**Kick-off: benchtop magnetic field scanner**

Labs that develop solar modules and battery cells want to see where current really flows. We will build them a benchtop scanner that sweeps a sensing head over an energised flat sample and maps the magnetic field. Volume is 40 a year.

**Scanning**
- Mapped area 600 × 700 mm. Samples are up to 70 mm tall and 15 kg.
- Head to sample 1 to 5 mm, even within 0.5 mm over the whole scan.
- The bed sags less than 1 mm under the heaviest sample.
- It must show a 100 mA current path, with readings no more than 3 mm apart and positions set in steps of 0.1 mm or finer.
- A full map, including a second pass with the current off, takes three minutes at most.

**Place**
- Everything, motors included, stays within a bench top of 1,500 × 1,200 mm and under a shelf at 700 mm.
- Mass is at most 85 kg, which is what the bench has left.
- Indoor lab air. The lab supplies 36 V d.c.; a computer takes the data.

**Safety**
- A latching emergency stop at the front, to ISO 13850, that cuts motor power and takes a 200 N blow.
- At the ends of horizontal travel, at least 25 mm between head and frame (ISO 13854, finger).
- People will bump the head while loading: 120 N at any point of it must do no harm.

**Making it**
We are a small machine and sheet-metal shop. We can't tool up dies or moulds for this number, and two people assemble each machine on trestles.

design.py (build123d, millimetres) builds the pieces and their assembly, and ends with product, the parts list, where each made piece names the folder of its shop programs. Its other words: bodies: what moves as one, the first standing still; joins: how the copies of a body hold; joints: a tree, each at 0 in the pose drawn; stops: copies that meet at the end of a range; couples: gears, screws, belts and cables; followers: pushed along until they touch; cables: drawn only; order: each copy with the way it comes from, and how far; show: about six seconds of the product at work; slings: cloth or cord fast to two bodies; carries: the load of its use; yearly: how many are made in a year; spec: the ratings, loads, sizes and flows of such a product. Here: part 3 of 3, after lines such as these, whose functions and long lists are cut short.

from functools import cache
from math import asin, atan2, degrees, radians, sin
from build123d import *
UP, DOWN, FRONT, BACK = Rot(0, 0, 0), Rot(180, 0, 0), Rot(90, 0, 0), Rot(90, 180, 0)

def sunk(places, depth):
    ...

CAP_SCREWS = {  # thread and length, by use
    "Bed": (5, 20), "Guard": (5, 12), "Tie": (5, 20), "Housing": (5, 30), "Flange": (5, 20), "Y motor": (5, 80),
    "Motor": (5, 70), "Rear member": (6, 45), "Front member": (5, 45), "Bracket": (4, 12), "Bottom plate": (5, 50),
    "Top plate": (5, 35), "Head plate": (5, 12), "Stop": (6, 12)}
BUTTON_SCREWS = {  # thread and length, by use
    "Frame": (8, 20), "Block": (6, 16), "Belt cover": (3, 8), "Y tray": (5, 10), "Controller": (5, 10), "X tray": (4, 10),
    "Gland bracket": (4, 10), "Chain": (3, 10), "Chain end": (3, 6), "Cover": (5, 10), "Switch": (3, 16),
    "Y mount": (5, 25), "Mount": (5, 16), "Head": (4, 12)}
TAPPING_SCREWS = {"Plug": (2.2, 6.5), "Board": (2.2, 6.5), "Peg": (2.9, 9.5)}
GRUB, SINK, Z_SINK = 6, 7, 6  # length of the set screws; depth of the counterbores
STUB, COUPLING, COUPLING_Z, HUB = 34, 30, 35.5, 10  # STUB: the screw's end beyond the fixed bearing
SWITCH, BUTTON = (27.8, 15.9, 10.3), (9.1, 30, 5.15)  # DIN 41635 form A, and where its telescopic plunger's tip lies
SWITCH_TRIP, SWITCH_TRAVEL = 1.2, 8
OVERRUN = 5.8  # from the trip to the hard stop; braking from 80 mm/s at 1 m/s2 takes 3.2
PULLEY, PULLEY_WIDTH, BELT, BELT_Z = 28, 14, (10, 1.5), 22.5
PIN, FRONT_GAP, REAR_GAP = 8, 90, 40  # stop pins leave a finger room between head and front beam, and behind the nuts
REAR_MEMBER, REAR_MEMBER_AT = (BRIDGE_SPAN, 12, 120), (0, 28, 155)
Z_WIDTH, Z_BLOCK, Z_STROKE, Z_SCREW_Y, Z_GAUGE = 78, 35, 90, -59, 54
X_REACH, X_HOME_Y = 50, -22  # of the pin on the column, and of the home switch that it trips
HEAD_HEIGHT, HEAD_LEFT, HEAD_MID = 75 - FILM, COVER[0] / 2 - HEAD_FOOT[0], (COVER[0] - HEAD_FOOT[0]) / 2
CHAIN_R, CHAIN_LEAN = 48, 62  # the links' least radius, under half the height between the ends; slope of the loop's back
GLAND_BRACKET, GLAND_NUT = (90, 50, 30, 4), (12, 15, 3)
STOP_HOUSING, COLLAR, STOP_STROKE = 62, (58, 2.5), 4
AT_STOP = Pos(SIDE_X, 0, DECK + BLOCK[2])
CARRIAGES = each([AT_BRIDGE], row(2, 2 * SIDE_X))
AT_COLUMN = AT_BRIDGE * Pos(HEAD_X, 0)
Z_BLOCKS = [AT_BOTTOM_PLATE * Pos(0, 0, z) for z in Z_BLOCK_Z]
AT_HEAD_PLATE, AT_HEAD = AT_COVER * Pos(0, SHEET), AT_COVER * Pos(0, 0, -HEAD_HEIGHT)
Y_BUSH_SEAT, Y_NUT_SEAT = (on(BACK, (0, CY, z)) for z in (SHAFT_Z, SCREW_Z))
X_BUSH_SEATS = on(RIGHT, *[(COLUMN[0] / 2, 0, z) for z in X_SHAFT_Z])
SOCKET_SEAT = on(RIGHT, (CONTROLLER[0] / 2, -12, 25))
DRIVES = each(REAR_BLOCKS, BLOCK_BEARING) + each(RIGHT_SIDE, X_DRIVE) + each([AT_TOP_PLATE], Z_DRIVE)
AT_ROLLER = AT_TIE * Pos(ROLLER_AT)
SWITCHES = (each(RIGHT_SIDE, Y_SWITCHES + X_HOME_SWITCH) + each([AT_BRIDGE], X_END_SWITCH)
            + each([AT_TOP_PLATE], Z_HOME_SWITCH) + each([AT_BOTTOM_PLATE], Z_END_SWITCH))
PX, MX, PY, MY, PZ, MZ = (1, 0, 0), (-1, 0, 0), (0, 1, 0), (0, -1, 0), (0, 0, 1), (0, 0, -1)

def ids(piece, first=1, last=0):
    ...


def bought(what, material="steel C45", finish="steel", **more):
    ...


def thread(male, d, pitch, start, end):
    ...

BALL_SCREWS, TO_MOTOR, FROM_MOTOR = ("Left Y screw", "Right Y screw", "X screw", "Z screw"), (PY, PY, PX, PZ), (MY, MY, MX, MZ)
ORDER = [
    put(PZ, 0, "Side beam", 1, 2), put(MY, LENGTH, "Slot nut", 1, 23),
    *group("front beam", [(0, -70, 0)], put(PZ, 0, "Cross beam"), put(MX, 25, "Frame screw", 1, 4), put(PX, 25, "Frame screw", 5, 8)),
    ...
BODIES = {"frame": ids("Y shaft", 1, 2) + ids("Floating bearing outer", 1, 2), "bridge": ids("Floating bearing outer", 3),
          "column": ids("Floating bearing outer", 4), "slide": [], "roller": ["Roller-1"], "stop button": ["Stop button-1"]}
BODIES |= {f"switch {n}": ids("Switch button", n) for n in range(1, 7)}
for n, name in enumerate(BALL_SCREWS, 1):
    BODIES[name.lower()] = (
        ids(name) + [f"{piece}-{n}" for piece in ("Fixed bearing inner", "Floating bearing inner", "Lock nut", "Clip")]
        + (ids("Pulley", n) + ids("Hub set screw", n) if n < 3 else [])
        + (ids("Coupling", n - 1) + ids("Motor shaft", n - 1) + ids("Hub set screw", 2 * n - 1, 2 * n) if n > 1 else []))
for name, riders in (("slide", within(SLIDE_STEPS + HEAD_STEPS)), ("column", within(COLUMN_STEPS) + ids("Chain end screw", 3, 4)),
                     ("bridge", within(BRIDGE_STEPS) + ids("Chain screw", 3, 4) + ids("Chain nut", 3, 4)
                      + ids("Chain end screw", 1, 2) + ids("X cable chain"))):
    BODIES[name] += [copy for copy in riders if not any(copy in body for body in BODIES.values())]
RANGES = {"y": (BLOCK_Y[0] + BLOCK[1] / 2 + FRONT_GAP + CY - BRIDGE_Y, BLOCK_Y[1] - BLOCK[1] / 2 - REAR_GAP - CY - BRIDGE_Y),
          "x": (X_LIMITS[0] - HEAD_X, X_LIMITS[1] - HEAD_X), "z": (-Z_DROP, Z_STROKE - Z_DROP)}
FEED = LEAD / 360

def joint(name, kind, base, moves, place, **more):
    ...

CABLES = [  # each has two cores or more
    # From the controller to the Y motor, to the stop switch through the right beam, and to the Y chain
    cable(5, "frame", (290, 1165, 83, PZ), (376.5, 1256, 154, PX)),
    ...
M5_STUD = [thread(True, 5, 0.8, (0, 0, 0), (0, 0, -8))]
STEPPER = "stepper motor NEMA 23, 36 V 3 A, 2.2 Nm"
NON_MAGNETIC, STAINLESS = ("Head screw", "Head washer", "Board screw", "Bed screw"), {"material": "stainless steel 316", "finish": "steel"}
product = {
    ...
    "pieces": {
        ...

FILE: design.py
        "Motor cap": bought(STEPPER, "aluminium A380", "aluminium"),
        "Motor shaft": bought(STEPPER),
        "Coupling": bought("flexible shaft coupling 25 x 30, bores 8 and 10", "aluminium 7075-T6", "aluminium",
                           threads=[thread(False, 4, 0.7, (12.5, 0, z), (4, 0, z)) for z in (-HUB, HUB)]),
        "Pulley": bought("timing pulley HTD 3M, 30 teeth, bore 10", "aluminium 6061-T6", "aluminium",
                         threads=[thread(False, 4, 0.7, (PULLEY / 2, 0, 0), (5, 0, 0))]),
        "Belt": bought("timing belt HTD 3M, 10 wide, joined endless to 571 teeth", "TPU", "black rubber"),
        "Roller": bought("ball bearing tension roller 20 x 12 on stud M6"),
        "Roller stud": bought("ball bearing tension roller 20 x 12 on stud M6", threads=[thread(True, 6, 1, (0, 0, 5), (0, 0, -11))]),
        **{f"{axis} cable chain": bought(f"cable chain 20 x 28, R{CHAIN_R}, pivoting end links, harnessed, with plugs",
                                         "PA6", "black plastic", flexible=True) for axis in "XY"},
        **{name: bought("micro switch V3 with telescopic overtravel plunger and leads, normally closed, 24 V 1 A", "PBT-GF30", finish)
           for name, finish in (("Limit switch", "#c8323c plastic"), ("Switch button", "chrome"))},
        "Stop switch": bought("emergency stop switch 22 mm, latching, normally closed, 24 V 3 A", "PA6", "#e6d23c plastic",
                              threads=[thread(True, 22, 1, (0, 0, 0), (0, 0, -14))]),
        "Stop button": bought("emergency stop switch 22 mm, latching, normally closed, 24 V 3 A", "PA6", "#d0201c plastic"),
        "Panel nut": bought("panel nut M22x1", "PA6", "black plastic", threads=[thread(False, 22, 1, (0, 0, 0), (0, 0, 6))]),
        # The drives are open loop and sense no force; the RS-485 port feeds the head with 5 V
        "Controller": bought("three-axis stepper controller 36 V 3 A with fuse, safety relay, USB and powered RS-485",
                             "aluminium 6063-T6", "dark grey paint", grams=550,
                             threads=[thread(False, 8, 1, SOCKET_SEAT[0].position, sunk(SOCKET_SEAT, 14)[0].position)]),
        "Power socket": bought("DC power jack 5.5 x 2.1, 48 V 5 A, panel thread M8", "brass C360", "chrome",
                               threads=[thread(True, 8, 1, (0, 0, 0), (0, 0, -8))]),

        "Gland nut": bought("gland lock nut M12x1.5", "brass C360", "chrome",
                            threads=[thread(False, 12, 1.5, (0, 0, 0), (0, 0, GLAND_NUT[2]))]),
        "Cable clip": bought("self-adhesive clip for cables of 3 to 5 mm", "PA6", "black plastic"),
        "Cable sleeve": bought(f"grommet sleeve 3.2 x 6.4 x {REAR_MEMBER[1]}", "rubber EPDM", "black rubber"),
        "Strain relief": bought("strain relief grommet for 5 mm cable", "rubber EPDM", "black rubber"),
        "Foot": bought("rubber foot 30 x 25 with stud M5", "rubber NR", "black rubber", threads=M5_STUD),
        "Grease nipple": bought("grease nipple M5", finish="zinc steel", threads=[thread(True, 5, 0.8, (0, 0, 0), (0, 0, -5))]),
        **{name: bought(f"hexagon stop pin M5, {length} high", finish="zinc steel", threads=M5_STUD)
           for name, length in (("Front pin", FRONT_GAP), ("Rear pin", REAR_GAP), ("X striker", X_REACH))},
        "Slot nut": bought("T-slot nut M5 for slot 8", finish="zinc steel", threads=[thread(False, 5, 0.8, (0, 0, -0.5), (0, 0, -8))]),
        "Gland": {"bought": "GLAND M12"},
        **{name: {"bought": size, **(STAINLESS if name in NON_MAGNETIC else {"finish": "zinc steel"})} for name, size in {
            **{f"{use} screw": f"ISO4762 M{d}x{length}" for use, (d, length) in CAP_SCREWS.items()},
            **{f"{use} screw": f"ISO7380 M{d}x{length}" for use, (d, length) in BUTTON_SCREWS.items()},
            **{f"{use} screw": f"TAPPING {d}x{length}" for use, (d, length) in TAPPING_SCREWS.items()},
            "Shaft set screw": f"ISO4026 M5x{GRUB}", "Hub set screw": f"ISO4026 M4x{GRUB}", "Head washer": "ISO7089 M4",
            "Chain nut": "ISO10511 M3", "Roller nut": "ISO7040 M6", "Roller washer": "ISO7089 M6", "Clip": "DIN6799 7",
            "Z striker": "ISO4017 M4x16", "Striker nut": "ISO4035 M4", "Dowel": "ISO2338 5x16", "Y dowel": "ISO2338 5x26"}.items()},
        "Block screw": bought("flanged button head screw ISO 7380-2, M6 x 16", finish="zinc steel",
                              threads=[thread(True, 6, 1, (0, 0, 0), (0, 0, -16))])},
    "bodies": BODIES,
    "joins": [
        *[[cap, f"Side beam-{n}", "snap"] for n, piece in enumerate(("Beam cap", "Cable cap"), 1) for cap in ids(piece, 1, 2)],
        *[[f"{piece}-{n}", seat, "press"] for piece, seats in {
            "Y bushing": ["Left carriage-1"] * 2 + ["Right carriage-1"] * 2, "Bushing": ["Column-1"] * 4,
            "Y dowel": ["Rear block-2"] * 2, "Dowel": ["Right carriage-1"] * 2 + ["Top plate-1"] * 2,  # m6 pins in reamed holes
            "Z bushing": ["Z block-1"] * 2 + ["Z block-2"] * 2, "Wiper": ["Left carriage-1", "Right carriage-1"],
            "Cable sleeve": ["Rear member-1"]}.items() for n, seat in enumerate(seats, 1)],
        *[[f"Cable clip-{n}", seat, "glue"] for n, seat in enumerate(
            ["Rear member-1"] * 3 + ["Column-1"] * 2 + ["Motor mount-3"] + ["Head plate-1"] * 2, 1)],
        ["Sensor film-1", "Head housing-1", "glue"], ["Sensor mask-1", "Sensor film-1", "glue"]],
    "joints": [
        joint("y", "slide", "frame", "bridge", CARRIAGES[1] * Y_BUSH_SEAT[0], range=RANGES["y"]),
        joint("x", "slide", "bridge", "column", AT_COLUMN * X_BUSH_SEATS[0], range=RANGES["x"]),
        joint("z", "slide", "column", "slide", Z_BLOCKS[0] * Pos(Z_GAUGE / 2, 0), range=RANGES["z"]),
        joint("left screw", "hinge", "frame", "left y screw", DRIVES[0] * DOWN, range=[mm / FEED for mm in RANGES["y"]]),
        *[joint(f"{axis} motor", "hinge", base, screw.lower(), drive * DOWN, range=[mm / FEED for mm in RANGES[axis]])
          for axis, base, screw, drive in zip("yxz", ("frame", "bridge", "column"), BALL_SCREWS[1:], DRIVES[1:])],
        joint("roller", "hinge", "frame", "roller", AT_ROLLER * Pos(0, 0, BELT_Z) * DOWN),
        joint("emergency stop", "slide", "frame", "stop button", AT_STOP * DOWN, range=(0, STOP_STROKE)),
        *[joint(f"switch {n}", "slide", base, f"switch {n}", place * Pos(BUTTON) * FRONT, range=(0, SWITCH_TRAVEL))
          for n, (base, place) in enumerate(zip(["bridge"] * 4 + ["column"] * 2, SWITCHES), 1)]],
    "stops": [{"joint": axis, "at": RANGES[axis][end], "between": pair} for axis, end, *pair in (
        ("y", 0, "Front pin-1", "Front block-2"), ("y", 1, "Rear pin-1", "Rear block-2"),
        ("x", 0, "Column-1", "Stop screw-3"), ("x", 1, "Column-1", "Stop screw-4"),
        ("z", 0, "Z block-1", "Bottom plate-1"), ("z", 1, "Z block-2", "Top plate-1"))],
    # Ball screws don't lock; unpowered, the Z motor's detent torque of about 70 N mm holds the slide's 13
    "couples": [
        *[{"follows": axis, "drive": f"{axis} motor", "ratio": FEED, "between": ids("Ball nut", n) + ids(BALL_SCREWS[n - 1])}
          for n, axis in enumerate("yxz", 2)],
        {"follows": "y", "drive": "left screw", "ratio": FEED, "between": ["Ball nut-1", "Left Y screw-1"]},
        {"follows": "left screw", "drive": "y motor", "between": ["Pulley-1", "Pulley-2"], "belt": "Belt-1"},
        {"follows": "roller", "drive": "y motor", "between": ["Roller-1", "Pulley-2"], "belt": "Belt-1", "crossed": True}],
    "followers": [{"joint": f"switch {n}", "between": [f"Switch button-{n}", striker], "toward": -1} for n, striker in enumerate(
        ("Rear pin-2", "Front pin-2", "X striker-1", "Column-1", "Z block-2", "Z striker-1"), 1)],
    "slings": [["Y cable chain-1", "frame", "bridge"], ["X cable chain-1", "bridge", "column"]],
    "cables": CABLES,
    "carries": [{"on": ids("Bed plank", 1, 3), "newtons": 200}],
    "spec": {"volts": 36, "watts": 150, "mates": [["Motor mount-2", "NEMA 23"]],
             "loads": [{"on": "Head housing-1", "newtons": 150, "way": PY, "at": (AT_HEAD * Pos(HEAD_LEFT + 10, 0, 8)).position},
                       {"on": "Stop collar-1", "newtons": 250, "way": MZ, "at": (AT_STOP * Pos(13, 0, COLLAR[1])).position}],
             "work": [{"drive": f"{axis} motor", "by": "motor", "out": axis, "travel": high - low, "newtons": 100, "rated": 2200}
                      for axis, (low, high) in RANGES.items()]},
    "order": ORDER,
    "show": [{"move": {f"{axis} motor": mm / FEED for axis, mm in move.items()}, "seconds": seconds} for move, seconds in (
        ({"z": -44}, 0.8), ({"y": -300}, 1.6), ({"x": -160}, 0.9), ({"y": RANGES["y"][1] - OVERRUN / 2}, 2),
        ({"z": 20}, 0.7), ({"x": 0, "y": 0, "z": 0}, 1))],
}
